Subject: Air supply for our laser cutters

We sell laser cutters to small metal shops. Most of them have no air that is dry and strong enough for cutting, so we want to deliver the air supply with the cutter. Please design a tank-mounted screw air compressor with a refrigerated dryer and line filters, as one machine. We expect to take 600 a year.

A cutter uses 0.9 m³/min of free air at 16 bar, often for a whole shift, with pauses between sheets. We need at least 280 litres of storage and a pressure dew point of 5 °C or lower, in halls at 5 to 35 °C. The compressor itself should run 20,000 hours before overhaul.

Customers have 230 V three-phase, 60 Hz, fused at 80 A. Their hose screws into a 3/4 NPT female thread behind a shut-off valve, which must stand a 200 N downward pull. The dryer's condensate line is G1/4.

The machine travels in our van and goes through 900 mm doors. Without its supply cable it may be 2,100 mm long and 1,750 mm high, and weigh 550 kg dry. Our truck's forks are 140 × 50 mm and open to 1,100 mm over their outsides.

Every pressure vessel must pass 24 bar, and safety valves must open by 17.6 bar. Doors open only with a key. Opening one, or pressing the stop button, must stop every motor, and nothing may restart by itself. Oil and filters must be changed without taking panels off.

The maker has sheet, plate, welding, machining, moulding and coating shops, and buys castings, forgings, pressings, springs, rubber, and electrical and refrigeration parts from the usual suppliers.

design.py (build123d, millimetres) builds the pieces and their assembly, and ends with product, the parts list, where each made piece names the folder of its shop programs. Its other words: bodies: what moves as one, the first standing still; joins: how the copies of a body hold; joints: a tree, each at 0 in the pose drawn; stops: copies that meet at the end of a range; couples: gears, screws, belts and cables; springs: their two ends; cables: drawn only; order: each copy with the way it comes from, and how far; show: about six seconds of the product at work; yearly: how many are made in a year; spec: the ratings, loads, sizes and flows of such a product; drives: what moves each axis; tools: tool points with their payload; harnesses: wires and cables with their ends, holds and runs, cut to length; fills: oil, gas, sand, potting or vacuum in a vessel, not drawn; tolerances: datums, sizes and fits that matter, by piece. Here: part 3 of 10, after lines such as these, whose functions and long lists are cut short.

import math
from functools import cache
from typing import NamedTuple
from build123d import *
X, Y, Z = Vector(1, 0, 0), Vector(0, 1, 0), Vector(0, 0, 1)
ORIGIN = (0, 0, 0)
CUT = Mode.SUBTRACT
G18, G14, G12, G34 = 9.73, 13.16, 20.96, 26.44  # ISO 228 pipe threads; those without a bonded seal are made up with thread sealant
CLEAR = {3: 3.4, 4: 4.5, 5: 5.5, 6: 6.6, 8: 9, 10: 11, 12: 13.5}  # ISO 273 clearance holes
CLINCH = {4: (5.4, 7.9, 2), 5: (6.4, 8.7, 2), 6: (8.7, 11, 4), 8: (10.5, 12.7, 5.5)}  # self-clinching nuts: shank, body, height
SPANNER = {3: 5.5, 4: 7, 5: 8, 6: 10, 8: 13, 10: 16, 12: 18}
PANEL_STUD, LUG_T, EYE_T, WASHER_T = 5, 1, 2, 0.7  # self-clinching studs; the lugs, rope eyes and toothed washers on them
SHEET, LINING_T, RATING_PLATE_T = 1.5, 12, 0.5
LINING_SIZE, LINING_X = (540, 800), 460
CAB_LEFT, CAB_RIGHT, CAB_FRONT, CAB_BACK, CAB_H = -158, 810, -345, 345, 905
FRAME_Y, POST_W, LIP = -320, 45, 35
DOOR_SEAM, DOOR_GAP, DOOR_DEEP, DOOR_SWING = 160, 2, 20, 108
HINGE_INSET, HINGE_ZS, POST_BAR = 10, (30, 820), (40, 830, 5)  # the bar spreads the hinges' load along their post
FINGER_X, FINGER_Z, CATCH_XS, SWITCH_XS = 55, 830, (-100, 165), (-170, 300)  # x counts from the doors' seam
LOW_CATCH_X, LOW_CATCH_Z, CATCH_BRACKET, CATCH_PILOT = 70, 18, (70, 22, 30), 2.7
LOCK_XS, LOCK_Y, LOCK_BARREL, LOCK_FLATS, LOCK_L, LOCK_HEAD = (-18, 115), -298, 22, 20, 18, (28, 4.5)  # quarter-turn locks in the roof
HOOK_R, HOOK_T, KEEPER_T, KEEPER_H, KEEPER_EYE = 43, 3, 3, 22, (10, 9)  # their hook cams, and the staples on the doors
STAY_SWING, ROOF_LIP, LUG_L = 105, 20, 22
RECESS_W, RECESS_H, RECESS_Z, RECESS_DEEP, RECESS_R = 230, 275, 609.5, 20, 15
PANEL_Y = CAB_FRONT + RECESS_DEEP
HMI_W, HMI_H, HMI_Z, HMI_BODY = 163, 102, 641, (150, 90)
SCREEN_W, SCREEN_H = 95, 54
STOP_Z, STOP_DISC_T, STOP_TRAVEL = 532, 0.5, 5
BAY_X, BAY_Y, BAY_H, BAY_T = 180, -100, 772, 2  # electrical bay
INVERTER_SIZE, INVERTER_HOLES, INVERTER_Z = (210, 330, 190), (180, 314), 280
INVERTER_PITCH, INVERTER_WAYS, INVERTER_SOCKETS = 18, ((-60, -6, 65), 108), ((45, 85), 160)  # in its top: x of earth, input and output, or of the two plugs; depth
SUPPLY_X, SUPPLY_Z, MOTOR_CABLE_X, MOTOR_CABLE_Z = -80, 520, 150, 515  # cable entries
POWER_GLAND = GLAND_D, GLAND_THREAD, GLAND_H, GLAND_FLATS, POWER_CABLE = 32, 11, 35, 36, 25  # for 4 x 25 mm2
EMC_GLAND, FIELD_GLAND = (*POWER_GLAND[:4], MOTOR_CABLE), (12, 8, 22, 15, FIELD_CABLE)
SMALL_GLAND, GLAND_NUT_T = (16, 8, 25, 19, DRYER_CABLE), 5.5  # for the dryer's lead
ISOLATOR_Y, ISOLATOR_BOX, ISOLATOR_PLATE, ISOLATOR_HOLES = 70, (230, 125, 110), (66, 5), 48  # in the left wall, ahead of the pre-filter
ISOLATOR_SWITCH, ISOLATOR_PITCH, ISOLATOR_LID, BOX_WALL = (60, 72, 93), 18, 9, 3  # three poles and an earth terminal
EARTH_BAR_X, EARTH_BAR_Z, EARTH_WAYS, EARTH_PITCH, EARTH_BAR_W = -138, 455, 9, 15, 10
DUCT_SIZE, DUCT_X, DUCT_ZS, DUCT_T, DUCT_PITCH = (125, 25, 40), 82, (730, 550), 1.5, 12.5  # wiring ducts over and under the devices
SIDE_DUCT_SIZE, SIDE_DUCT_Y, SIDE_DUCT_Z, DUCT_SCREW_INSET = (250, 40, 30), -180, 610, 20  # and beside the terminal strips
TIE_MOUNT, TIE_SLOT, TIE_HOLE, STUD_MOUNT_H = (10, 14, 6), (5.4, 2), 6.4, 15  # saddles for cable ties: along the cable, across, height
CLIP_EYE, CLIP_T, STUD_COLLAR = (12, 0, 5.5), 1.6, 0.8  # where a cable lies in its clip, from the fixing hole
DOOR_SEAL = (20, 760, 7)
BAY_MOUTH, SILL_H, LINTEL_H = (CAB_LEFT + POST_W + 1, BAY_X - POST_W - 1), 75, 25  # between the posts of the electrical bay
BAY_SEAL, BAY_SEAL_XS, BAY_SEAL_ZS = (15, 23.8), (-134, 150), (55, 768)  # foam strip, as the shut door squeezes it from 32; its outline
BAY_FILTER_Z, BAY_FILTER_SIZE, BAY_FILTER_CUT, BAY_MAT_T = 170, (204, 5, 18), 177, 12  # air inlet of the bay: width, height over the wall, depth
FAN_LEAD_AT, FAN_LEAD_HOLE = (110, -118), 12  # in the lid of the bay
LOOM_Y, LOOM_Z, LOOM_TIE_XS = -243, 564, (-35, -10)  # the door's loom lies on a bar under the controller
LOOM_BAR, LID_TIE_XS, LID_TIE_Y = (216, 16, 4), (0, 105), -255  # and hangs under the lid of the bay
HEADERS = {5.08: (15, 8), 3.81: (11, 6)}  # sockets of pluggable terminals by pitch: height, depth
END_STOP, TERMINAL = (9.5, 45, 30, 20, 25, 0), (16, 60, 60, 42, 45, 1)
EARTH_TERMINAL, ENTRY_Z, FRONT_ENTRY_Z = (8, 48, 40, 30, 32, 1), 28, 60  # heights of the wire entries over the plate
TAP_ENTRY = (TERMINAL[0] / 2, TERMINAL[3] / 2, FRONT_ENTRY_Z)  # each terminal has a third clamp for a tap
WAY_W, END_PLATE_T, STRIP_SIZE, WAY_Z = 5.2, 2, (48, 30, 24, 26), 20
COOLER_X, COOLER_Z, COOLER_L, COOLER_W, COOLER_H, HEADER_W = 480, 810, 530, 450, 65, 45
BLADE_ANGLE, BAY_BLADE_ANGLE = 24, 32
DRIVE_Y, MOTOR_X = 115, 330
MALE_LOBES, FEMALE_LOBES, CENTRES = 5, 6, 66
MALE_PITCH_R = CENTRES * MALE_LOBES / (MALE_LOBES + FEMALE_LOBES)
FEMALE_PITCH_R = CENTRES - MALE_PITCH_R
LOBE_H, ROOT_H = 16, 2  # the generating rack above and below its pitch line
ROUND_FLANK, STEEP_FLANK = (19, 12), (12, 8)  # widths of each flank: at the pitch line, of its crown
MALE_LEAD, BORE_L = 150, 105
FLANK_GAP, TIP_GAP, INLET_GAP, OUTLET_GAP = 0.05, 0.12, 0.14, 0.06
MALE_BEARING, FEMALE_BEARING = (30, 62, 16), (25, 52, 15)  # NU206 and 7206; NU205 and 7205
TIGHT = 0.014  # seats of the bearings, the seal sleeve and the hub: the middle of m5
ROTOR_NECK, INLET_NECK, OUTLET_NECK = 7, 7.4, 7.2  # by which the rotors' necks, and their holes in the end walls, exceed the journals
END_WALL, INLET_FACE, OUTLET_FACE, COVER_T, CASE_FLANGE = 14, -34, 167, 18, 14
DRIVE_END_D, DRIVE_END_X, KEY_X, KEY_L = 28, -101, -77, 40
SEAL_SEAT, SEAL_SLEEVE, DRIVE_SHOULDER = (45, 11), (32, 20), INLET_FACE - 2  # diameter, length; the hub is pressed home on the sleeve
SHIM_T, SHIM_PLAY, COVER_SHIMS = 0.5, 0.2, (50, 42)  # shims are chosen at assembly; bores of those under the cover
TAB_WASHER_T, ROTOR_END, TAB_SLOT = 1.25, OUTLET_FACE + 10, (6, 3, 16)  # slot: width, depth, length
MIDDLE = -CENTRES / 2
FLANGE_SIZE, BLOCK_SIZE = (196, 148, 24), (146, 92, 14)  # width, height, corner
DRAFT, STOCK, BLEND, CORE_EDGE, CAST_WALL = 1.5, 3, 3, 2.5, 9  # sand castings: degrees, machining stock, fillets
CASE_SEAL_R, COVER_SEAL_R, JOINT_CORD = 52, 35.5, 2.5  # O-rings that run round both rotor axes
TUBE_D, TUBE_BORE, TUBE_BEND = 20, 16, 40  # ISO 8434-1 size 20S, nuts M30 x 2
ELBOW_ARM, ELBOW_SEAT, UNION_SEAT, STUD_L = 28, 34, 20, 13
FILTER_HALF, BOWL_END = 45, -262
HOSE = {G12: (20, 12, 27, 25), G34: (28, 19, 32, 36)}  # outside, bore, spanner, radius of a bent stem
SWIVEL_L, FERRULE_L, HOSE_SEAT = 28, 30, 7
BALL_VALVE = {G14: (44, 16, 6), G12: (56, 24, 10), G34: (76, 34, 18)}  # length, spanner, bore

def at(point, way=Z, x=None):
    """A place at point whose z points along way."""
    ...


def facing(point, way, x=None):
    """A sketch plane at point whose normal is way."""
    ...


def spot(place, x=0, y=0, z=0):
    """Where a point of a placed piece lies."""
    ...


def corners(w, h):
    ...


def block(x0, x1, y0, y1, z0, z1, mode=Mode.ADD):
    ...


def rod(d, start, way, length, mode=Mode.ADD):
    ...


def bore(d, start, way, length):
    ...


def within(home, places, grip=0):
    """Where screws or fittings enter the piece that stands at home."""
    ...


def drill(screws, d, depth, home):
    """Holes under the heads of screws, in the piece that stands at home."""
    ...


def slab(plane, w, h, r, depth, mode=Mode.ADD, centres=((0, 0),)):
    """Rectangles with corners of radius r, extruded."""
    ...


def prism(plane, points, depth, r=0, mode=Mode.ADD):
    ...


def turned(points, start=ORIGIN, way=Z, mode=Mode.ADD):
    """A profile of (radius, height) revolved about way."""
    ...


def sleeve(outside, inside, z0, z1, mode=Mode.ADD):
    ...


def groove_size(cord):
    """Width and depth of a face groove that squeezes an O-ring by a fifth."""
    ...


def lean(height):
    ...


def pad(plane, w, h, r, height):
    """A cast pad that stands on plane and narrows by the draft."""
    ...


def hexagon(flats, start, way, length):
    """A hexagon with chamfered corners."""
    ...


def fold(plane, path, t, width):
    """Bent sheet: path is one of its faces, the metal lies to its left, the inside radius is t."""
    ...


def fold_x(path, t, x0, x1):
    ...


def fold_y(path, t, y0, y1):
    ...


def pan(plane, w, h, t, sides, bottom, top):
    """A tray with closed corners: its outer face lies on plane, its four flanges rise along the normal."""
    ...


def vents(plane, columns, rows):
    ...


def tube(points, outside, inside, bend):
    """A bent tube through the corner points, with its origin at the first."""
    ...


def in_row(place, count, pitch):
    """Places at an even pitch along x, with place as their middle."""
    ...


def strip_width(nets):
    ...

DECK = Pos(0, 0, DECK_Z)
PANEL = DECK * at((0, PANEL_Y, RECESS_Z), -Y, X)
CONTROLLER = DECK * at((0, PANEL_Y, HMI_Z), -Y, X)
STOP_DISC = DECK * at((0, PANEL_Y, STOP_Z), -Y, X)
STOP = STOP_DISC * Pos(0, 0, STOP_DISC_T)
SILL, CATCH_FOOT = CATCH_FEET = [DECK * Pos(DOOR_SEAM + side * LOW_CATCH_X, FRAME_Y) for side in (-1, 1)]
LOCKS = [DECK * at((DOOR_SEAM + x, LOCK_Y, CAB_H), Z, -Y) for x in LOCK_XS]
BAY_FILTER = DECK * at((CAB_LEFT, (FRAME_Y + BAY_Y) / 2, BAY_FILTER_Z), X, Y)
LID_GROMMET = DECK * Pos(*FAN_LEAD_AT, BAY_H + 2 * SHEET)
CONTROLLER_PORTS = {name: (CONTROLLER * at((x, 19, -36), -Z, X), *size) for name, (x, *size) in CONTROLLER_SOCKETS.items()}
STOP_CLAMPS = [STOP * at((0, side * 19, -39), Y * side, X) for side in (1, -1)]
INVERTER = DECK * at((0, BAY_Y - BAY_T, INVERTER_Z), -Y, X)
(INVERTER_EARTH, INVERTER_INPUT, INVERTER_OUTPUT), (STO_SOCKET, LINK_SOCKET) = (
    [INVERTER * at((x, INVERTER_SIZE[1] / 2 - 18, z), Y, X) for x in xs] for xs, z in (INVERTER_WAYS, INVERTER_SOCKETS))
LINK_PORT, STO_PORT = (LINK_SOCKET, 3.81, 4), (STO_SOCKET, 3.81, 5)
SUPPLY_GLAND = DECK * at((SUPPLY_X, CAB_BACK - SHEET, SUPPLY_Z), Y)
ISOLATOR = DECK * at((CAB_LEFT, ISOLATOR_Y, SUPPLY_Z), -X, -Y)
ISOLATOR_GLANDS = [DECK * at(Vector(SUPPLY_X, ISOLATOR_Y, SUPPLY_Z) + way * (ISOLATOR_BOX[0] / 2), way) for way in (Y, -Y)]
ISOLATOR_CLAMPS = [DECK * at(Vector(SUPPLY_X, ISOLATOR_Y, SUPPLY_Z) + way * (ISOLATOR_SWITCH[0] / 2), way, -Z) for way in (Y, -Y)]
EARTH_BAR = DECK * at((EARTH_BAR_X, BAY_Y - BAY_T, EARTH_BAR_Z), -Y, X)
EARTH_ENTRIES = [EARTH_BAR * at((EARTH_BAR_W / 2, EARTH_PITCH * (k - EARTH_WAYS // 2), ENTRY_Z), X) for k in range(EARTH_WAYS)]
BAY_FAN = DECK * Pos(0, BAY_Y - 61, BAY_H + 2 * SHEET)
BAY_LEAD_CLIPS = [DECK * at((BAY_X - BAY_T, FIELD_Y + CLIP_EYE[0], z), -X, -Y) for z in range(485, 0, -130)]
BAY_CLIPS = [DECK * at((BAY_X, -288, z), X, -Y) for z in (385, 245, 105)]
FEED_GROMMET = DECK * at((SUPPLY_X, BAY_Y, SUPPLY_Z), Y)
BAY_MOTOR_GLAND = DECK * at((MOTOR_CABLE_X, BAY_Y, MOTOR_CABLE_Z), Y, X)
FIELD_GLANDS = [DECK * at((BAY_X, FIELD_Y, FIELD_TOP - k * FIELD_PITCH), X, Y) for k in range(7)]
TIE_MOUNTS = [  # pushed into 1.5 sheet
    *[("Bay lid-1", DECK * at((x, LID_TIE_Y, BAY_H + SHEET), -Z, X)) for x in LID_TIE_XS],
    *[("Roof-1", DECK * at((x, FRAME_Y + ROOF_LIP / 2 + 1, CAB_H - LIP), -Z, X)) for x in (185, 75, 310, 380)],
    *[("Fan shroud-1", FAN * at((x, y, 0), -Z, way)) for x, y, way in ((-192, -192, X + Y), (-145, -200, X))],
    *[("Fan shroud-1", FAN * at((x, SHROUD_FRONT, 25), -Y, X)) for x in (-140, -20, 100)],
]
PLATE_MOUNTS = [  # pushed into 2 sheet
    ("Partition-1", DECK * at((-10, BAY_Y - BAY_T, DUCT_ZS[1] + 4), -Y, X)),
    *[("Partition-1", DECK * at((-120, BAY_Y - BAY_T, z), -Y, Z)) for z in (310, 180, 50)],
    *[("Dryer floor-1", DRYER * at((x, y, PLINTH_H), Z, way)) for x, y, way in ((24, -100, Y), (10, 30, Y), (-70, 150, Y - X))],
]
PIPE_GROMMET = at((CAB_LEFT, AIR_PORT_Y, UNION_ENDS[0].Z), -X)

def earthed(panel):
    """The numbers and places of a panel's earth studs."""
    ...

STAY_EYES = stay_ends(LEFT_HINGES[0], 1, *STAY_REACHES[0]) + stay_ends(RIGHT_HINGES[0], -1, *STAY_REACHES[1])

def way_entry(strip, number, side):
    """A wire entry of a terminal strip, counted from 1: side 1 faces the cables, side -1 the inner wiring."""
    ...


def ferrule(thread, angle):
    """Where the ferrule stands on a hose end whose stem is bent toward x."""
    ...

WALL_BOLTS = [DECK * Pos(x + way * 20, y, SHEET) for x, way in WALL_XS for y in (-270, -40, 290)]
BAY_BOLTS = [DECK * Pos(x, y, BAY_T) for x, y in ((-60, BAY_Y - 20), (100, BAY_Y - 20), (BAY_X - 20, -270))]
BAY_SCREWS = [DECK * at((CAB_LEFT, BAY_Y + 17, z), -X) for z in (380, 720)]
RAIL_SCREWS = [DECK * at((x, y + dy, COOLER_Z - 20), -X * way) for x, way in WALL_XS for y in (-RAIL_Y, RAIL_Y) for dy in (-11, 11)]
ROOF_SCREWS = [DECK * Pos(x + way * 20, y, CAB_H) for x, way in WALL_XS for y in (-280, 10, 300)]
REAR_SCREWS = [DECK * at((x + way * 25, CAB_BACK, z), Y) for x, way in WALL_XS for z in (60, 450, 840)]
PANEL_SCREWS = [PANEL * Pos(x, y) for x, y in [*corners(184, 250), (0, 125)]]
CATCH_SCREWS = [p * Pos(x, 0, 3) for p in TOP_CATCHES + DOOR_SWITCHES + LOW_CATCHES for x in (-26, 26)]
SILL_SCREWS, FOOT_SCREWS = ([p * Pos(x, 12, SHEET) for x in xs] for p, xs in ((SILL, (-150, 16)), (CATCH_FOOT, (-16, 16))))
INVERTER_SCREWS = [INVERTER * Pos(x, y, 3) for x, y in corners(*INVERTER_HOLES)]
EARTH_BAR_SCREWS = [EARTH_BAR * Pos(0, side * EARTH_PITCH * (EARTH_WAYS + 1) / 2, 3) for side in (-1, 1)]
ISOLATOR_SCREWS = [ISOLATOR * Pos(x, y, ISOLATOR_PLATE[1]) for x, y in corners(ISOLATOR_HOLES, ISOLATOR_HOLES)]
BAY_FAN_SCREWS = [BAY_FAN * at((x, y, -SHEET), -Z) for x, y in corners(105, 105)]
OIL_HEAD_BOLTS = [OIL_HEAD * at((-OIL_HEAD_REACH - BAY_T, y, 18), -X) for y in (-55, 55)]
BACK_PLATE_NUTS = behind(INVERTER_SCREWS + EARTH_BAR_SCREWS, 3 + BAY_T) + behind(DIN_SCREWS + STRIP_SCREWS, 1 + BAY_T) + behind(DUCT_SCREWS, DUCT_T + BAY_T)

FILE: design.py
@cache
def make_union_fitting():
    """Straight stud coupling 20S, G3/4."""
    with BuildPart() as part:
        hexagon(32, ORIGIN, Z, 10)
        rod(G34, ORIGIN, -Z, STUD_L)
        rod(30, ORIGIN, Z, UNION_SEAT + 8)
        bore(TUBE_BORE, (0, 0, -STUD_L), Z, 50)
        bore(TUBE_D + 0.1, (0, 0, UNION_SEAT), Z, 8)
    return part.part


@cache
def make_tube_nut():
    """Nut with cutting ring; its origin is the end of the tube."""
    with BuildPart() as part:
        hexagon(36, ORIGIN, Z, 25)
        bore(30, ORIGIN, Z, 10)
        bore(TUBE_D, ORIGIN, Z, 25)
    return part.part


@cache
def make_hose_end(thread, angle):
    outside, inside, flats, bend = HOSE[thread]
    base, way = spot(ferrule(thread, angle)), Z.rotate(Axis.Y, angle)
    with BuildPart() as part:
        rod(thread, Z * -STUD_L, Z, STUD_L + SWIVEL_L)
        hexagon(flats, ORIGIN, Z, 9)
        hexagon(flats, (0, 0, 12), Z, 14)  # swivel nut
        bore(inside, Z * -STUD_L, Z, STUD_L + SWIVEL_L)
        if angle:
            with BuildSketch(Plane.XY.offset(SWIVEL_L)):
                Circle(inside / 2 + 2)
                Circle(inside / 2, mode=CUT)
            revolve(axis=Axis((bend, 0, SWIVEL_L), Y), revolution_arc=angle)
        rod(outside + 5, base, way, FERRULE_L)
        bore(inside, base, way, FERRULE_L)
        bore(outside, base + way * HOSE_SEAT, way, FERRULE_L)
    return part.part


def make_hose(line):
    return tube(line.run, *HOSE[line.thread][:2], line.bend)


@cache
def make_ball_valve_body(thread, outlet):
    """Male end toward -x, female end toward +x, stem along z."""
    length, flats, way = BALL_VALVE[thread]
    with BuildPart() as part:
        rod(thread, (-length / 2, 0, 0), X, 10)
        rod(flats - 1, (10 - length / 2, 0, 0), X, length - 10)
        hexagon(flats, (10 - length / 2, 0, 0), X, 6)
        hexagon(flats, (length / 2, 0, 0), -X, 11)
        rod(10, ORIGIN, Z, flats / 2 + 4)
        with Locations(Rot(0, 90, 0)):
            Sphere(0.75 * way + 0.15, mode=CUT)
        bore(way, (-length / 2, 0, 0), X, length)
        bore(outlet, (length / 2, 0, 0), -X, length / 4 - 3)
        bore(5.2, ORIGIN, Z, flats)
    return part.part


@cache
def make_ball_valve_handle(thread):
    """Ball, stem and handle, which lies along the bore: a butterfly, or one wing on the smallest size."""
    _, flats, way = BALL_VALVE[thread]
    low, wing, high = flats / 2 + 4.1, max(0.9 * flats, 21), 0.8 * flats
    with BuildPart() as part:
        with Locations(Rot(0, 90, 0)):
            Sphere(0.75 * way)
        rod(5, ORIGIN, Z, low)
        bore(way, (-way, 0, 0), X, 2 * way)
        rod(0.6 * flats, (0, 0, low), Z, 0.65 * high)
        for way in [X] if thread == G14 else [X, -X]:
            outline = [(0, 1), (4, 1), (wing, 0.35 * high), (wing, high), (wing / 2, high), (0, high / 2)]
            prism(facing(Z * low, way.cross(Z), way).offset(-2), outline, 4, 2)
    return part.part


@cache
def make_safety_valve():
    """Spring safety valve G1/2."""
    with BuildPart() as part:
        turned([(0, -STUD_L), (G12 / 2, -STUD_L), (G12 / 2, 9), (12, 12), (12, 44), (10, 46), (10, 48), (4, 48), (4, 62), (5, 62), (5, 64), (0, 64)])
        hexagon(22, ORIGIN, Z, 9)
        hexagon(21, (0, 0, 48), Z, 10)
        bore(12, (0, 0, -STUD_L), Z, 20)
        bore(9, (0, 0, 20), Y, 12)  # blow-off port
    return part.part


@cache
def make_safety_valve_lever():
    """Its eye takes the spindle and bears on the cap."""
    with BuildPart() as part:
        prism(Plane.XZ.offset(-5.5), [(-6, 58), (12.5, 58), (14, 44), (24, 44), (22, 50), (11, 62), (-6, 62)], 11, 1)
        slab(Plane.XZ.offset(-3), 14, 40, 5, 6, centres=[(21, 29)])
        bore(8, ORIGIN, Z, 70)
    return part.part


def make_valve_tag():
    with BuildPart() as part:
        slab(Plane.XY, 35, 60, 2, 1, centres=[(0, -25)])
        bore(3, ORIGIN, Z, 1)
    return part.part


@cache
def make_line_filter_head():
    """Air enters at -x, goes down inside the element and leaves at +x; ports G3/4."""
    with BuildPart() as part:
        rod(88, (0, 0, -65), Z, 98)
        fillet(part.edges().sort_by(Axis.Z)[-1], 26)
        prism(Plane.YZ.offset(-FILTER_HALF), [(-46, 0), (0, -30), (46, 0), (0, 30)], 2 * FILTER_HALF, 10)
        for side in (-1, 1):
            bore(G34, (side * FILTER_HALF, 0, 0), -X * side, 15)
            for y in (-29, 29):
                bore(5, (side * FILTER_HALF, y, 0), -X * side, 8)  # for tie bolts between filters
        with Locations((0, 0, -60)), PolarLocations(44, 4):
            Box(5, 8, 10)  # lugs that mark the bowl's locked place
        bore(76, (0, 0, -65), Z, 15)
        sleeve(68, 36, -50, -28, CUT)
        bore(20, (-FILTER_HALF, 0, 0), X, FILTER_HALF)
        bore(24, (0, 0, 11), -Z, 65)
        block(19, 31, -10, 10, -30, 8, CUT)
    return part.part


@cache
def make_line_filter_bowl():
    with BuildPart() as part:
        turned([(0, BOWL_END), (9, BOWL_END), (13, -254), (35, -247), (36, -245), (37, -116), (42, -106), (45, -74), (45, -65), (38, -65), (38, -50), (0, -50)])
        for quarter in range(45, 360, 90):  # four sunk and ribbed grips
            with BuildSketch(Plane.XZ.rotated((0, 0, quarter - 30))) as panel:
                Polygon((40.5, -104), (47, -104), (47, -76), (43, -76), align=None)
            revolve(panel.sketch.faces(), Axis.Z, 60, mode=CUT)
            with Locations(*[Rot(0, 0, quarter + a) * Pos(42.5, 0, -90) * Rot(0, 5, 0) for a in (-18, -6, 6, 18)]):
                Box(3, 2.5, 23, mode=CUT)
        slab(facing((30, 0, -211), X, Y), 19, 62, 9, 9)  # level window
        for z in (-232, -222, -197, -188):
            bore(3, (38, 0, z), X, 1)
        turned([(0, -244), (28, -244), (32, -238), (33, -50), (0, -50)], mode=CUT)
        bore(G14, (0, 0, BOWL_END), Z, 20)
    return part.part


@cache
def make_line_filter_element():
    with BuildPart() as part:
        turned([(0, -200), (24, -200), (24, -56), (16, -56), (16, -50), (12, -50), (12, -38), (10, -38), (10, -60), (17, -60), (17, -194), (0, -194)])
        block(-25, 25, -0.5, 0.5, -190, -64, CUT)  # the pores of the medium
    return part.part


# ======== Cabinet ========

def earth_holes(panel, t, home):
    drill(earthed(panel).values(), PANEL_STUD, t, home)


def mount_holes(panel, t, home):
    drill([place for copy, place in TIE_MOUNTS + PLATE_MOUNTS if copy == panel], TIE_HOLE, t, home)


def lock_barrel(plane, length, play=0, mode=Mode.ADD):
    """The M22 barrel of a quarter-turn lock, with its two flats."""
    with BuildSketch(plane) as outline:
        Circle((LOCK_BARREL + play) / 2)
        Rectangle(LOCK_FLATS + play, 2 * LOCK_BARREL, mode=Mode.INTERSECT)
    extrude(outline.sketch, length, dir=-plane.z_dir, mode=mode)


def side_wall(x, way):
    """The tray of a side wall, whose front and rear flanges are the cabinet's posts."""
    back, top = CAB_BACK - SHEET, CAB_H - SHEET
    pan(facing((x, (FRAME_Y + back) / 2, top / 2), X * way, Y * way), back - FRAME_Y, top, SHEET, POST_W, LIP, LIP)
    drill(WALL_BOLTS, CLEAR[8], SHEET, DECK)
    drill(RAIL_SCREWS, CLEAR[6], SHEET, DECK)
    drill(ROOF_SCREWS + REAR_SCREWS, CLINCH[6][0], 2 * SHEET, DECK)


def make_left_wall():
    with BuildPart() as part:
        side_wall(CAB_LEFT, 1)
        vents(facing((CAB_LEFT, DRIVE_Y, 180), X, Y), 13, 4)  # motor air
        slab(Plane(DECK.inverse() * BAY_FILTER), BAY_FILTER_CUT, BAY_FILTER_CUT, 0, SHEET, CUT)
        drill(BAY_SCREWS, CLEAR[6], SHEET, DECK)
        drill([PIPE_GROMMET], 44, SHEET, DECK)
        drill([ISOLATOR], 12, SHEET, DECK)
        drill(ISOLATOR_SCREWS, CLEAR[4], ISOLATOR_PLATE[1] + SHEET, DECK)
        slab(facing((SUPPLY_X - 15, CAB_BACK - SHEET, SUPPLY_Z), -Y, X), 100, 100, 8, SHEET)  # the rear post carries the supply gland
        drill([SUPPLY_GLAND], GLAND_D + 0.5, SHEET, DECK)
        earth_holes("Left wall-1", SHEET, DECK)
    return part.part


def make_right_wall():
    with BuildPart() as part:
        side_wall(CAB_RIGHT, -1)
        vents(facing((CAB_RIGHT, 10, 300), -X, Y), 28, 6)  # cooling air
        earth_holes("Right wall-1", SHEET, DECK)
    return part.part


def make_roof():
    left, right, back = CAB_LEFT + POST_W + 2, CAB_RIGHT - POST_W - 2, CAB_BACK - SHEET
    with BuildPart() as part:
        fold_x([(back, CAB_H - LIP), (back, CAB_H), (FRAME_Y, CAB_H), (FRAME_Y, CAB_H - LIP), (FRAME_Y + ROOF_LIP, CAB_H - LIP)], SHEET, left, right)
        block(CAB_LEFT, CAB_RIGHT, FRAME_Y + 4, back - 4, CAB_H - SHEET, CAB_H)
        vents(facing((COOLER_X, 0, CAB_H), -Z, X), 24, 6)
        drill(ROOF_SCREWS, CLEAR[6], SHEET, DECK)
        drill(CATCH_SCREWS, CATCH_PILOT, 5, DECK)
        for lock in within(DECK, LOCKS):  # its hole, and the slot for its cam
            lock_barrel(Plane(lock), SHEET, 0.3, CUT)
            slab(Plane(lock * at((LOCK_Y - FRAME_Y, -15, -LOCK_L - HOOK_T / 2), -X, Y)), 54, HOOK_T + 4, 0, SHEET, CUT)
        drill(STAY_EYES, PANEL_STUD, SHEET, DECK)
        earth_holes("Roof-1", SHEET, DECK)
        mount_holes("Roof-1", SHEET, DECK)
    return part.part


def make_rear_panel():
    left, right = CAB_LEFT + POST_W + 2, CAB_RIGHT - POST_W - 2
    with BuildPart() as part:
        fold_x([(CAB_BACK - 20, 1), (CAB_BACK, 1), (CAB_BACK, 20)], SHEET, left, right)
        block(CAB_LEFT + 2, CAB_RIGHT - 2, CAB_BACK - SHEET, CAB_BACK, 5, CAB_H - 3)
        drill(REAR_SCREWS, CLEAR[6], SHEET, DECK)
        slab(facing((CAB_LEFT, CAB_BACK, SUPPLY_Z), -Y, X), 2 * (SUPPLY_X - CAB_LEFT) + 48, 48, 8, SHEET, CUT)  # it comes off past the supply cable
        earth_holes("Rear panel-1", SHEET, DECK)
    return part.part


def make_partition():
    """Back plate and side of the electrical bay."""
    left = CAB_LEFT + SHEET
    with BuildPart() as part:
        fold(Plane.XY.offset(6), [(BAY_X - POST_W, FRAME_Y), (BAY_X, FRAME_Y), (BAY_X, BAY_Y), (left + BAY_T, BAY_Y), (left + BAY_T, BAY_Y + 30)], BAY_T, BAY_H - 6)
        fold_x([(BAY_Y - LIP, 0), (BAY_Y, 0), (BAY_Y, 10)], BAY_T, left + 45, BAY_X - 45)
        fold_y([(BAY_X - LIP, 0), (BAY_X, 0), (BAY_X, 10)], BAY_T, FRAME_Y + 10, BAY_Y - 45)
        drill(BAY_BOLTS + OIL_HEAD_BOLTS, CLEAR[8], BAY_T, DECK)
        drill(BAY_SCREWS, CLINCH[6][0], SHEET + BAY_T, DECK)
        drill(BACK_PLATE_NUTS, CLINCH[5][0], BAY_T, DECK)
        drill(BAY_CLIPS + BAY_LEAD_CLIPS, CLINCH[4][0], BAY_T, DECK)
        drill([FEED_GROMMET], 40, BAY_T, DECK)
        drill([BAY_MOTOR_GLAND], GLAND_D + 0.5, BAY_T, DECK)
        drill(FIELD_GLANDS, FIELD_GLAND[0] + 0.5, BAY_T, DECK)
        mount_holes("Partition-1", BAY_T, DECK)
    return part.part


def make_bay_lid():
    right, back, top = BAY_X + SHEET, BAY_Y + SHEET, BAY_H + 2 * SHEET
    with BuildPart() as part:
        fold_y([(right, top - 20), (right, top), (CAB_LEFT + 7, top)], SHEET, FRAME_Y + 4, back - 2 * SHEET)
        fold_x([(back, top - 20), (back, top), (FRAME_Y + 4, top)], SHEET, CAB_LEFT + 7, right - 2 * SHEET)
        fold_x([(FRAME_Y + 10, top), (FRAME_Y, top), (FRAME_Y, top - LINTEL_H)], SHEET, *BAY_MOUTH)
        block(CAB_LEFT, BAY_MOUTH[0], FRAME_Y, FRAME_Y + 7, BAY_H, top, CUT)  # for the post's bar
        drill([LID_GROMMET], FAN_LEAD_HOLE, SHEET, DECK)
        mount_holes("Bay lid-1", SHEET, DECK)
        drill([BAY_FAN], 108, SHEET, DECK)
        drill(BAY_FAN_SCREWS, CLEAR[5], SHEET, DECK)
    return part.part


def door(left, right, notch):
    plane = facing(((left + right) / 2, CAB_FRONT, (CAB_H + DOOR_GAP) / 2), Y, -X)
    pan(plane, right - left, CAB_H - DOOR_GAP, SHEET, DOOR_DEEP, DOOR_DEEP, DOOR_DEEP)
    slab(notch, 90, 22, 8, SHEET, CUT)  # for the fingers
    drill(STAY_EYES, PANEL_STUD, SHEET, DECK)


def make_electrical_door():
    """It is pulled by its edge, once the service door is open."""
    edge = DOOR_SEAM - DOOR_GAP / 2
    with BuildPart() as part:
        door(CAB_LEFT, edge, facing((edge, CAB_FRONT + DOOR_DEEP, FINGER_Z), -X, Z))
        slab(facing((0, CAB_FRONT, RECESS_Z), Y, X), RECESS_W, RECESS_H, RECESS_R, SHEET, CUT)
    return part.part


def make_service_door():
    with BuildPart() as part:
        door(DOOR_SEAM + DOOR_GAP / 2, CAB_RIGHT, facing((DOOR_SEAM + FINGER_X, CAB_FRONT + DOOR_DEEP, CAB_H), -Z, X))
    return part.part


@cache
def make_sound_lining():
    with BuildPart() as part:
        slab(Plane.XY, *LINING_SIZE, 0, LINING_T)
    return part.part


def make_door_seal():
    with BuildPart() as part:
        slab(Plane.XY, *DOOR_SEAL[:2], 0, DOOR_SEAL[2])
    return part.part


def make_bay_seal():
    """It bears on both posts, the sill and the lid of the electrical bay.."""
    (wide, t), (left, right), (low, top) = BAY_SEAL, BAY_SEAL_XS, BAY_SEAL_ZS
    skin = facing(((left + right) / 2, CAB_FRONT + SHEET, (low + top) / 2), Y, X)
    with BuildPart() as part:
        slab(skin, right - left, top - low, 0, t)
        slab(skin, right - left - 2 * wide, top - low - 2 * wide, 0, t, CUT)
    return part.part

def make_bay_sill():
    with BuildPart() as part:
        fold_x([(FRAME_Y, SILL_H), (FRAME_Y, 0), (FRAME_Y + CATCH_BRACKET[1], 0)], SHEET, *BAY_MOUTH)
        drill(SILL_SCREWS, CLEAR[4], SHEET, DECK)
        drill(CATCH_SCREWS, CATCH_PILOT, 5, DECK)
    return part.part


def make_bay_filter():
    """Its louvres shed splashes."""
    (w, proud, deep), body = BAY_FILTER_SIZE, BAY_FILTER_CUT - 0.4
    with BuildPart() as part:
        slab(Plane.XY.offset(-proud), w, w, 6, proud)
        chamfer(part.faces().sort_by(Axis.Z)[0].edges(), 3)
        slab(Plane.XY, body, body, 0, deep)
        slab(Plane.XY.offset(SHEET), 16, body + 1.4, 0, 2, centres=[(-50, 0), (50, 0)])  # barbs
        slab(Plane.XY, body - 4, body - 4, 0, deep, CUT)
        with Locations(*[Pos(0, 12 * k, -proud / 2) * Rot(-35, 0, 0) for k in range(-6, 7)]):
            Box(body - 14, 7, 3 * proud, mode=CUT)
    return part.part


def make_bay_filter_mat():
    with BuildPart() as part:
        slab(Plane.XY, BAY_FILTER_CUT - 4.4, BAY_FILTER_CUT - 4.4, 0, BAY_MAT_T)
    return part.part


@cache
def make_lock_body():
    d, high = LOCK_HEAD
    with BuildPart() as part:
        turned([(0, 0), (d / 2, 0), (d / 2 - 2, high), (0, high)])
        lock_barrel(Plane.XY, LOCK_L - 0.1)
        bore(16, Z * high, -Z, high + 6)
        bore(12.1, ORIGIN, -Z, LOCK_L)
    return part.part


@cache
def make_lock_insert():
    """A square key of 8 turns it.."""
    with BuildPart() as part:
        turned([(0, -LOCK_L), (6, -LOCK_L), (6, -5.9), (7.9, -5.9), (7.9, -4), (0, -4)])
        slab(Plane.XY.offset(-4), 8, 8, 1, 8)
    return part.part


@cache
def make_lock_cam():
    eye = LOCK_Y - CAB_FRONT - SHEET - KEEPER_EYE[0]
    with BuildPart() as part:
        with BuildSketch():
            Polygon((0, -10), (HOOK_R, -10), (HOOK_R, 23), (20, 23), (0, 10), align=None)
            Circle(HOOK_R, mode=Mode.INTERSECT)
            Circle(10)
            with BuildSketch(mode=CUT):  # the throat of the hook
                Circle(eye + 0.5)
                Circle(eye - 10, mode=CUT)
                Polygon((0, -HOOK_R), (HOOK_R, -HOOK_R), (HOOK_R, 4), (0, 4), align=None, mode=Mode.INTERSECT)
            Polygon((eye - 5, -11), (eye + 3, -11), (eye, -1), (eye - 5, -1), align=None, mode=CUT)  # its ramp draws the door onto the seals
        extrude(amount=HOOK_T)
        hexagon(SPANNER[6], Z * HOOK_T, Z, 4)  # its screw is drawn as one with it
    return part.part


@cache
def make_lock_keeper():
    """A staple whose two legs are welded to the door.."""
    with BuildPart() as part:
        with BuildSketch() as outline:
            Rectangle(DOOR_DEEP - SHEET, KEEPER_H, align=(Align.MIN, Align.CENTER))
            fillet(outline.vertices().group_by(Axis.X)[-1], KEEPER_T)
            Rectangle(*KEEPER_EYE, align=(Align.MIN, Align.CENTER), mode=CUT)
        extrude(amount=KEEPER_T / 2, both=True)
    return part.part


def make_control_recess():
    with BuildPart() as part:
        pan(Plane.XY.offset(-2 * SHEET), RECESS_W + 2 * SHEET, RECESS_H + 2 * SHEET, SHEET, *[RECESS_DEEP + SHEET] * 3)
        slab(Plane.XY.offset(-2 * SHEET), 180, 215, 5, SHEET, CUT)
        drill(PANEL_SCREWS, CLINCH[6][0], 2 * SHEET, PANEL)
    return part.part


def make_control_plate():
    with BuildPart() as part:
        slab(Plane.XY.offset(-SHEET), RECESS_W - 4, RECESS_H - 4, RECESS_R - 2, SHEET)
        slab(facing((0, HMI_Z - RECESS_Z, 0), -Z, X), HMI_BODY[0] + 0.4, HMI_BODY[1] + 0.4, 0, SHEET, CUT)
        drill([STOP_DISC], 22.4, SHEET, PANEL)  # IEC 60947-5-1 hole for a 22 mm device
        drill(PANEL_SCREWS, CLEAR[6], SHEET, PANEL)
    return part.part


@cache
def make_hinge_arm(hand):
    """Frame half of a concealed lift-off hinge.."""
    reach = FRAME_Y - CAB_FRONT - HINGE_INSET
    with BuildPart() as part:
        prism(Plane.XY.offset(-6), [(hand * x, y) for x, y in ((0, -5), (30, -5), (30, reach), (17, reach), (17, 5), (0, 5))], 6)
        rod(10, ORIGIN, -Z, 6)
        rod(6, ORIGIN, Z, 18)
    return part.part


@cache
def make_hinge_knuckle(hand):
    skin = SHEET - HINGE_INSET
    with BuildPart() as part:
        rod(12, ORIGIN, Z, 18)
        block(-4, 4, skin, 0, 0, 18)
        block(0, hand * 24, skin, skin + 2.5, 0, 18)
        bore(6.1, ORIGIN, Z, 18)
    return part.part


@cache
def make_post_bar():
    with BuildPart() as part:
        slab(Plane.XY, *POST_BAR[:2], 0, POST_BAR[2])
    return part.part


@cache
def make_stay_eye():
    with BuildPart() as part:
        rod(2 * PANEL_STUD, ORIGIN, Z, EYE_T)
        block(0, 13, -2.5, 2.5, 0, EYE_T)
        rod(5.6, (LUG_L, 0, 3), -X, 13)
        bore(PANEL_STUD + 0.4, ORIGIN, Z, EYE_T)
    return part.part


def make_catch_bracket():
    w, foot, high = CATCH_BRACKET
    with BuildPart() as part:
        fold_x([(0, high), (0, 0), (foot, 0)], SHEET, -w / 2, w / 2)
        drill(FOOT_SCREWS, CLEAR[4], SHEET, CATCH_FOOT)
        drill(CATCH_SCREWS, CATCH_PILOT, 5, CATCH_FOOT)
    return part.part


def eared_base():
    slab(Plane.XY, 62, 16, 3, 3)
    for x in (-26, 26):
        bore(4, (x, 0, 0), Z, 3)


@cache
def make_door_catch():
    with BuildPart() as part:
        eared_base()
        slab(Plane.XY, 42, 16, 2, 21)
        slab(Plane.XY, 34, 2, 0, FRAME_Y - CAB_FRONT - SHEET, centres=[(0, -4), (0, 4)])  # poles
    return part.part


@cache
def make_door_switch():
    with BuildPart() as part:
        eared_base()
        slab(Plane.XY, 40, 16, 2, 18)
        rod(8, ORIGIN, Z, FRAME_Y - CAB_FRONT - SHEET)  # the plunger, pressed in and one with the case
    return part.part


# ======== Controls and electrics ========

def header(place, pitch, poles, home):
    """The socket of a pluggable terminal.."""
    high, deep = HEADERS[pitch]
    slab(Plane(home.inverse() * place).offset(-deep), poles * pitch + 1.5, high + 0.5, 0, deep, CUT)


def make_controller():
    with BuildPart() as part:
        slab(Plane.XY, HMI_W, HMI_H, 2, 6)
        slab(facing(ORIGIN, -Z, X), *HMI_BODY, 0, 36)
        face = facing((0, 0, 6), -Z, X)
        slab(face, SCREEN_W, SCREEN_H, 0, 2, CUT)
        slab(face, 0.8, HMI_H, 0, 0.5, CUT, [(-59, 0), (59, 0)])  # seams of the bezel's end caps
        for y in (-25.5, -8.5, 8.5, 25.5):
            bore(3.5, (67, y, 6), -Z, 1)  # lamps
        for port in CONTROLLER_PORTS.values():
            header(*port, CONTROLLER)
    return part.part


def make_controller_screen():
    with BuildPart() as part:
        slab(Plane.XY.offset(4), SCREEN_W, SCREEN_H, 0, 1)
    return part.part


def panel_clamp(w, h, panel):
    """The frame that draws an instrument against its panel from behind."""
    with BuildPart() as part:
        slab(facing((0, 0, -panel), -Z, X), w + 10, h + 10, 2, 8)
        slab(facing((0, 0, -panel), -Z, X), w, h, 0, 8, CUT)
    return part.part


def make_controller_clamp():
    return panel_clamp(*HMI_BODY, SHEET)


def make_rating_plate():
    with BuildPart() as part:
        slab(Plane.XY, 80, 58, 2, RATING_PLATE_T)
    return part.part


def make_inspection_tag():
    with BuildPart() as part:
        slab(Plane.XY, 58, 80, 2, 0.5, centres=[(0, -35)])
        bore(3, ORIGIN, Z, 1)
    return part.part


def make_stop_disc():
    with BuildPart() as part:
        sleeve(60, 22.3, 0, STOP_DISC_T)
    return part.part


def make_stop_button_body():
    with BuildPart() as part:
        rod(29.5, ORIGIN, Z, 11)
        rod(22, ORIGIN, -Z, 13)
        bore(18.3, (0, 0, 11), -Z, STOP_TRAVEL + 4)
    return part.part


def make_stop_button_head():
    with BuildPart() as part:
        rod(38, (0, 0, 18), Z, 15)
        fillet(part.edges().sort_by(Axis.Z)[-1], 5)
        bore(24, (0, 0, 33), -Z, 0.7)
        with Locations(Z * 25), PolarLocations(22, 12):
            Cylinder(4, 20, mode=CUT)  # flutes, to twist it free
        rod(18, (0, 0, 7), Z, 11)
    return part.part


def make_stop_button_nut():
    with BuildPart() as part:
        sleeve(29, 22, -SHEET - STOP_DISC_T - 6, -SHEET - STOP_DISC_T)
    return part.part


def make_stop_button_contacts():
    with BuildPart() as part:
        slab(Plane.XY.offset(-19), 29.5, 29.5, 2, 6)
        slab(Plane.XY.offset(-47), 9.7, 38, 0, 28, centres=[(-5, 0), (5, 0)])
        drill([p for clamps in STOP_CLAMPS for p in in_row(clamps, 2, 10)], 4, 9, STOP)  # wire entries
    return part.part


def make_inverter():
    w, h, deep = INVERTER_SIZE
    with BuildPart() as part:
        slab(Plane.XY, w, h, 4, 3)
        slab(Plane.XY, 3, h - 36, 0, 70, centres=[(20 * k, 0) for k in range(-5, 6)])  # heat sink
        slab(Plane.XY.offset(70), w, h - 36, 6, deep - 76)
        slab(Plane.XY.offset(deep - 6), 70, 100, 4, 6, centres=[(0, 10)])  # keypad
        slab(Plane.XY.offset(deep - 1), 54, 24, 1, 1, CUT, [(0, 40)])
        slab(Plane.XY.offset(deep), 14, 9, 2, 1, centres=[(x, y) for x in (-20, 0, 20) for y in (-26, -10, 6)])
        slab(Plane.XY.offset(deep - 7), w, 1, 0, 1, CUT, [(0, 80)])  # seam of the terminal cover
        slab(Plane.XY.offset(deep - 9), 140, 3, 0, 3, CUT, [(0, -70 - 9 * k) for k in range(6)])  # louvres
        block(-62, 62, 18 - h / 2, 43 - h / 2, 3, 70)
        for x in (-31, 31):  # its own fans blow up through the fins
            turned([(12, 0), (29, 0), (29, 25), (12, 25)], (x, 18 - h / 2, 36), Y, CUT)
        block(-62, 62, 18 - h / 2, 21 - h / 2, 34, 38)
        drill(INVERTER_SCREWS, 6, 3, INVERTER)
        drill([INVERTER_EARTH, *in_row(INVERTER_INPUT, 3, INVERTER_PITCH), *in_row(INVERTER_OUTPUT, 4, INVERTER_PITCH)], 8, 18, INVERTER)  # wire entries
        header(*LINK_PORT, INVERTER)
        header(*STO_PORT, INVERTER)
    return part.part


def make_bay_fan_motor():
    """The motor hangs on four struts in the fan's square frame, between two wire guards."""
    with BuildPart() as part:
        for z in (0, 34):
            slab(Plane.XY.offset(z), 119, 119, 6, 4)
        rod(118, ORIGIN, Z, 38)
        bore(115, ORIGIN, Z, 38)
        for w, h in ((116, 5), (5, 116)):
            slab(Plane.XY.offset(34), w, h, 0, 4)
        for z in (0, 36):
            slab(Plane.XY.offset(z), 2, 117, 0, 2, centres=[(9 * k, 0) for k in range(-5, 6)])
        turned([(0, 8), (20, 8), (20, 33), (28, 33), (28, 38), (0, 38)])
        drill(BAY_FAN_SCREWS, 3.8, 40, BAY_FAN)
    return part.part


def make_bay_fan_impeller():
    """It turns about +z with its leading edges low, and draws the inverter's heat up out of the bay."""
    with BuildPart() as part:
        rod(56, (0, 0, 4), Z, 28.9)
        for k in range(5):
            prism(Plane(Rot(0, 0, 72 * k) * Pos(0, 0, 18) * Rot(-BAY_BLADE_ANGLE, 0, 0)), [(22, -13), (52, -22), (56, 0), (52, 22), (22, 13)], 1.5)
        bore(40.1, (0, 0, 7.9), Z, 26)
    return part.part


def make_isolator_box():
    """The switch in its enclosure, behind the wall, with room at both ends to spread the cores.."""
    (w, h, deep), wall = ISOLATOR_BOX, facing((0, 0, -SHEET), -Z, X)
    with BuildPart() as part:
        slab(wall, w, h, 8, deep - ISOLATOR_LID)
        slab(wall.offset(BOX_WALL), w - 2 * GLAND_THREAD, h - 2 * BOX_WALL, 16, deep, CUT)
        slab(wall, *ISOLATOR_SWITCH[:2], 0, ISOLATOR_SWITCH[2])
        drill([p for clamps in ISOLATOR_CLAMPS for p in in_row(clamps, 4, ISOLATOR_PITCH)], 8, 18, ISOLATOR)  # wire entries
        with Locations(wall.offset(ISOLATOR_SWITCH[2])), GridLocations(ISOLATOR_SWITCH[0] - 18, ISOLATOR_PITCH, 2, 4):
            Cylinder(4, 12, mode=CUT)  # wells of their clamp screws
        drill(ISOLATOR_GLANDS, GLAND_D, GLAND_THREAD + 1, ISOLATOR)
        drill(ISOLATOR_SCREWS, 4, 18, ISOLATOR)
        bore(8.2, ORIGIN, -Z, 22)
    return part.part


def make_isolator_lid():
    """Its four captive screws are drawn as one with it"""
    w, h, deep = ISOLATOR_BOX
    with BuildPart() as part:
        slab(Plane.XY.offset(-SHEET - deep), w, h, 8, ISOLATOR_LID)
        fillet(part.faces().sort_by(Axis.Z)[0].edges(), 3)
        for x, y in corners(w - 20, h - 20):
            bore(8, (x, y, -SHEET - deep), Z, 4)
    return part.part


def make_isolator_plate():
    """A padlock goes through its collar and the handle when the switch is off.."""
    side, t = ISOLATOR_PLATE
    with BuildPart() as part:
        slab(Plane.XY, side, side, 5, t)
        sleeve(57, 51, t, t + 16)
        bore(8.1, ORIGIN, Z, t)
        bore(7, (-side / 2, 0, t + 10), X, side)
        drill(ISOLATOR_SCREWS, CLEAR[4], t, ISOLATOR)
    return part.part


def make_isolator_handle():
    foot = ISOLATOR_PLATE[1] + 0.1
    with BuildPart() as part:
        rod(8, Z * foot, -Z, 25)
        rod(50, Z * foot, Z, 5)
        pad(Plane.XY.offset(foot), 48, 14, 6, 28)
        fillet(part.faces().sort_by(Axis.Z)[-1].edges(), 3)
        bore(7, (-25, 0, foot + 10), X, 50)
    return part.part


def make_earth_bar():
    length = EARTH_WAYS * EARTH_PITCH
    with BuildPart() as part:
        slab(Plane.XY, EARTH_BAR_W, length + 2 * EARTH_PITCH, 2, 3)
        slab(Plane.XY, EARTH_BAR_W, length, 0, ENTRY_Z + 7)
        slab(Plane.XY, EARTH_BAR_W, length - 8, 0, ENTRY_Z - 7, CUT)  # it stands on two feet, level with the devices' entries
        drill(EARTH_ENTRIES, 8, EARTH_BAR_W, EARTH_BAR)
        with Locations(Z * (ENTRY_Z + 7)), GridLocations(0, EARTH_PITCH, 1, EARTH_WAYS):  # clamp screws
            Cylinder(3.5, 6)
            with Locations(Z * 3):
                Box(7, 1, 2.4, mode=CUT)
        drill(EARTH_BAR_SCREWS, CLEAR[5], 3, EARTH_BAR)
    return part.part


@cache
def make_lock_washer(d):
    with BuildPart() as part:
        sleeve(d + 5, d + 0.4, 0, WASHER_T)
    return part.part


def make_loom_bar():
    """A bow behind the controller, which takes the pull of the door's loom off its plugs.."""
    (length, w, t), root = LOOM_BAR, PANEL_Y + 2 * SHEET - LOOM_Y
    with BuildPart() as part:
        block(-length / 2, length / 2, root, w / 2, -t, 0)
        block(w - length / 2, length / 2 - w, root, -w / 2, -t, 0, CUT)
        fillet(part.edges().filter_by(Axis.Z).filter_by_position(Axis.Y, -w, w), w / 2)
        slab(Plane.XY.offset(-t), 6, 4, 0, t, CUT, [(x, side * w / 2) for x in LOOM_TIE_XS for side in (-1, 1)])  # notches for the ties
    return part.part


def tie_saddle(high):
    """The cable lies along x on its top, and the tie passes under it."""
    (along, across, _), (wide, gap) = TIE_MOUNT, TIE_SLOT
    slab(Plane.XY, along, across, 2, high)
    slab(Plane.XY.offset(high - gap - 1.5), wide, across, 0, gap, CUT)


@cache
def make_tie_mount(sheet):
    """Its arrowhead snaps into a hole.."""
    r, barb = TIE_HOLE / 2, -sheet - 0.2
    with BuildPart() as part:
        tie_saddle(TIE_MOUNT[2])
        turned([(0, 0), (r - 0.1, 0), (r - 0.1, barb), (r + 0.4, barb), (r - 1, barb - 4), (0, barb - 4)])
        block(1.3 - r, r - 1.3, -TIE_HOLE, TIE_HOLE, barb - 4, 0, CUT)
    return part.part


@cache
def make_stud_tie_mount():
    with BuildPart() as part:
        tie_saddle(STUD_MOUNT_H)
        bore(4, ORIGIN, Z, 10)
    return part.part


def make_din_rail(length, screw):
    half = [(12.5, 1), (12.5, 7.5), (17.5, 7.5), (17.5, 6.5), (13.5, 6.5), (13.5, 0)]
    with BuildPart() as part:
        prism(Plane.YZ.offset(-length / 2), half + [(-y, z) for y, z in half[::-1]], length)
        drill(in_row(Pos(0, 0, 1), 2, length - 20), CLEAR[screw], 1, Pos())
    return part.part


def rail_body(w, h, deep, nose, shoulder, play=0.1):
    """A housing whose lips take the flanges of the rail."""
    block(0, w, -h / 2, h / 2, 2, 7.5 + shoulder)
    block(0, w, -nose / 2, nose / 2, 2, 7.5 + deep)
    block(0, w, -17.5 - play, 17.5 + play, 6.5 - play, 7.5, CUT)
    block(0, w, -15.5, 15.5, 2, 7.5, CUT)


@cache
def make_rail_device(w, h, deep, nose, shoulder, poles, tiers=(ENTRY_Z,)):
    """A modular device; an end stop, which has no poles, grips the rail."""
    with BuildPart() as part:
        rail_body(w, h, deep, nose, shoulder, 0.1 if poles else 0)
        if not poles:
            bore(4, (w / 2, 0, 0), Z, 7.5 + deep)
        for k in range(poles):
            x, entry = w * (k + 0.5) / poles, min(8, round(0.7 * w / poles))
            for side in (-1, 1):
                for z in tiers:
                    bore(entry, (x, side * h / 2, z), -Y * side, 10)  # wire entry
                bore(min(entry, 5.5), (x, side * (h / 2 - 4.5), 7.5 + shoulder), -Z, 8)  # well of its clamp screw
    return part.part


def make_terminal_strip(nets):
    """Push-in terminals with their bridges and an end plate, bought assembled.."""
    high, deep, _, shoulder = STRIP_SIZE
    numbers = range(1, len(nets) + 1)
    bridged = [net for net in dict.fromkeys(nets) if nets.count(net) > 1 and net not in ("PE", "SCREEN")]
    with BuildPart() as part:
        rail_body(strip_width(nets), *STRIP_SIZE)
        slab(Plane.XY.offset(6.5 + shoulder), 0.4, high, 0, deep, CUT, [(WAY_W * k, 0) for k in numbers])  # seams
        drill([way_entry(Pos(), k, side) for k in numbers for side in (-1, 1)], 4, 10, Pos())
        for shaft, net in enumerate(bridged):
            ways, y = [k for k in numbers if nets[k - 1] == net], 6 * (shaft % 3 - 1)
            block(WAY_W * (ways[0] - 0.9), WAY_W * (ways[-1] - 0.1), y - 2, y + 2, 6.5 + shoulder, 8.5 + deep)
    return part.part


@cache
def make_terminal():
    with BuildPart() as part:
        add(make_rail_device(*TERMINAL))
        bore(6, TAP_ENTRY, -Y, 10)
    return part.part


def make_breaker(size):
    w, _, deep, *_ = size
    with BuildPart() as part:
        add(make_rail_device(*size))
        slab(Plane.XY.offset(4.5 + deep), w - 6, 22, 1, 3, CUT, [(w / 2, 0)])
        prism(facing((4, 0, 4.5 + deep), X, Y), [(-6, 0), (6, 0), (12, 12), (7, 14)], w - 8)  # toggle across all poles
    return part.part


def make_wiring_duct(size, gaps):
    """Its fingers are broken out where looms leave it: gaps holds the side, and the stretch along x."""
    length, high, deep = size
    fingers = [p.position for p in GridLocations(DUCT_PITCH, high - DUCT_T, round(length / DUCT_PITCH), 2).local_locations]
    with BuildPart() as part:
        slab(Plane.XY, length, high, 0, 3)
        slab(Plane.XY.offset(DUCT_T), length, high - 2 * DUCT_T, 0, deep, CUT)
        slab(Plane.XY, 5, DUCT_T, 0, deep, centres=[p for p in fingers if not any(p.Y * side > 0 and x0 < p.X < x1 for side, x0, x1 in gaps)])
        drill(in_row(Pos(0, 0, DUCT_T), 2, length - 2 * DUCT_SCREW_INSET), CLEAR[5], DUCT_T, Pos())
    return part.part


@cache
def make_duct_cover(size):
    length, high, deep = size
    with BuildPart() as part:
        slab(Plane.XY.offset(deep - 3), length, high + 2 * DUCT_T, 0, 3 + DUCT_T)
        slab(Plane.XY, length, high, 0, deep, CUT)
    return part.part


@cache
def make_cable_clip(d):
    eye = Vector(CLIP_EYE) - Y * 5
    with BuildPart() as part:
        rod(10, ORIGIN, Z, CLIP_T)
        block(0, eye.X - 1, -5, 5, 0, CLIP_T)
        rod(10.6, eye, Y, 10)
        bore(d, eye, Y, 10)
        bore(CLEAR[4], ORIGIN, Z, 3)
    return part.part


@cache
def make_cable_gland(d, thread_length, high, flats, cable_d):
    with BuildPart() as part:
        rod(d, Z * -thread_length, Z, thread_length + high)
        fillet(part.edges().sort_by(Axis.Z)[-1], d / 8)
        hexagon(flats, ORIGIN, Z, 6)
        hexagon(flats, (0, 0, 12), Z, high - 17)
        bore(cable_d, Z * -thread_length, Z, thread_length + high)
    return part.part


@cache
def make_gland_nut(d, flats):
    with BuildPart() as part:
        hexagon(flats, ORIGIN, Z, GLAND_NUT_T)
        bore(d, ORIGIN, Z, GLAND_NUT_T)
    return part.part


# ======== Air end ========

def rack_curves():
    """One pitch of the rack that generates both rotors: four parabolas of (along, height)."""
    pitch = 2 * math.pi * MALE_PITCH_R / MALE_LOBES
    (wide, wide_crown), (steep, steep_crown) = ROUND_FLANK, STEEP_FLANK
    wide_foot, steep_foot = (w + (w - crown) * ROOT_H / LOBE_H for w, crown in (ROUND_FLANK, STEEP_FLANK))
    root = (steep_foot + pitch - wide_foot) / 2
    return [
        [(root - pitch, -ROOT_H), (-wide_foot, -ROOT_H), (-wide, 0)],
        [(-wide, 0), (-wide_crown, LOBE_H), (0, LOBE_H)],
        [(0, LOBE_H), (steep_crown, LOBE_H), (steep, 0)],
        [(steep, 0), (steep_foot, -ROOT_H), (root, -ROOT_H)],
    ]


def flank_point(curve, t, pitch_r, side, turn):
    """The point that the rack leaves on the male (side 1) or female (side -1) rotor as it rolls on the pitch circle."""
    a, b, c = (Vector(p) for p in curve)
    way = ((b - a) * (1 - t) + (c - b) * t).normalized()
    point = a * (1 - t) ** 2 + b * (2 * t * (1 - t)) + c * t ** 2 + Vector(way.Y, -way.X) * (side * FLANK_GAP)
    aside = -point.Y * way.Y / way.X
    radial = Vector(pitch_r + side * point.Y, aside).rotate(Axis.Z, math.degrees((point.X - aside) / pitch_r) + turn)
    return -side * radial.X, -radial.Y


def rotor_body(pitch_r, lobes, side):
    length, lead = BORE_L - INLET_GAP - OUTLET_GAP, MALE_LEAD * lobes / MALE_LOBES
    with BuildSketch(Plane.YZ.offset(INLET_GAP)) as profile:
        with BuildLine():
            for lobe in range(lobes):
                for curve in rack_curves():
                    Spline(*[flank_point(curve, k / 10, pitch_r, side, 360 * lobe / lobes) for k in range(11)])
        make_face()
    add(Solid.extrude_linear_with_rotation(profile.sketch.face(), (INLET_GAP, 0, 0), X * length, side * 360 * length / lead))


def journal_profiles(bearing, start):
    """The inlet and the outlet journal, each from its end to the lobes: bearing seat and neck, at the outlet after a thread and its relief."""
    d, _, wide = bearing
    r, fit, neck, shoulder = d / 2, (d + TIGHT) / 2, (d + ROTOR_NECK) / 2, OUTLET_FACE - 3 * wide - SHIM_T
    inlet = [(r - 0.6, start), (fit, start + 1.5), (fit, -END_WALL), (neck, -END_WALL), (neck, INLET_GAP)]
    outlet = [(r - 1.2, ROTOR_END), (r, ROTOR_END - 1.2), (r, OUTLET_FACE), (r - 1.2, OUTLET_FACE), (r - 1.2, OUTLET_FACE - 3),
              (fit, OUTLET_FACE - 3), (fit, shoulder), (neck, shoulder), (neck, BORE_L - OUTLET_GAP)]
    return inlet, outlet


def male_journals():
    r = (DRIVE_END_D + TIGHT) / 2
    inlet, outlet = journal_profiles(MALE_BEARING, DRIVE_SHOULDER)
    return [(r - 1.2, DRIVE_END_X), (r, DRIVE_END_X + 3), (r, DRIVE_SHOULDER), *inlet], outlet


def female_journals():
    return journal_profiles(FEMALE_BEARING, INLET_FACE + 2)


def keyway(middle, floor, length, width):
    with BuildSketch(facing((middle, 0, floor), Z, X)) as outline:
        SlotOverall(length, width)
    extrude(outline.sketch, width, mode=CUT)


def rotor_shaft(inlet, outlet, bearing):
    start, (wide, deep, length) = inlet[0][1], TAB_SLOT
    turned([(0, start + 4.3), (2.5, start), *inlet, *outlet[::-1], (2.5, ROTOR_END), (0, ROTOR_END - 4.3)], way=X)  # with 60 degree centres
    keyway(ROTOR_END, bearing[0] / 2 - deep, 2 * length, wide)  # for the tab washer


def make_male_rotor():
    with BuildPart() as part:
        rotor_shaft(*male_journals(), MALE_BEARING)
        keyway(KEY_X, DRIVE_END_D / 2 - 4, KEY_L, 8)  # DIN 6885 key 8 x 7
        rotor_body(MALE_PITCH_R, MALE_LOBES, 1)
    return part.part


def make_female_rotor():
    with BuildPart() as part:
        rotor_shaft(*female_journals(), FEMALE_BEARING)
        rotor_body(FEMALE_PITCH_R, FEMALE_LOBES, -1)
    return part.part


def parted(face, back, high, wide):
    """Keeps what lies between two faces that lean toward each other from the parting at the rotor axes."""
    slope = math.copysign(lean(high), back - face)
    outline = [(face + slope, -high), (back - slope, -high), (back, 0), (back - slope, high), (face + slope, high), (face, 0)]
    prism(Plane.XZ.offset(-wide), outline, 2 * wide, mode=Mode.INTERSECT)


def case_flange(face, back):
    (w, h, r), way = FLANGE_SIZE, math.copysign(1, back - face)
    ridge = back + way * lean(h / 2)
    with BuildPart(mode=Mode.PRIVATE) as flange:
        with BuildSketch(facing((face - way, MIDDLE, 0), X * way, Y)) as outline:
            Trapezoid(w, h / 2, 90 - DRAFT, align=(Align.CENTER, Align.MIN))
            fillet(outline.vertices().group_by(Axis.Y)[-1], r)
            mirror(about=Plane.XZ)
        extrude(amount=abs(ridge - face) + 2)
        parted(face, ridge, h, w)
    add(flange.part)


def joint_groove(place, r):
    wide, deep = groove_size(JOINT_CORD)
    with BuildSketch(Plane(place)) as groove:
        SlotCenterToCenter(CENTRES, 2 * r + wide)
        SlotCenterToCenter(CENTRES, 2 * r - wide, mode=CUT)
    extrude(groove.sketch, -deep, mode=CUT)
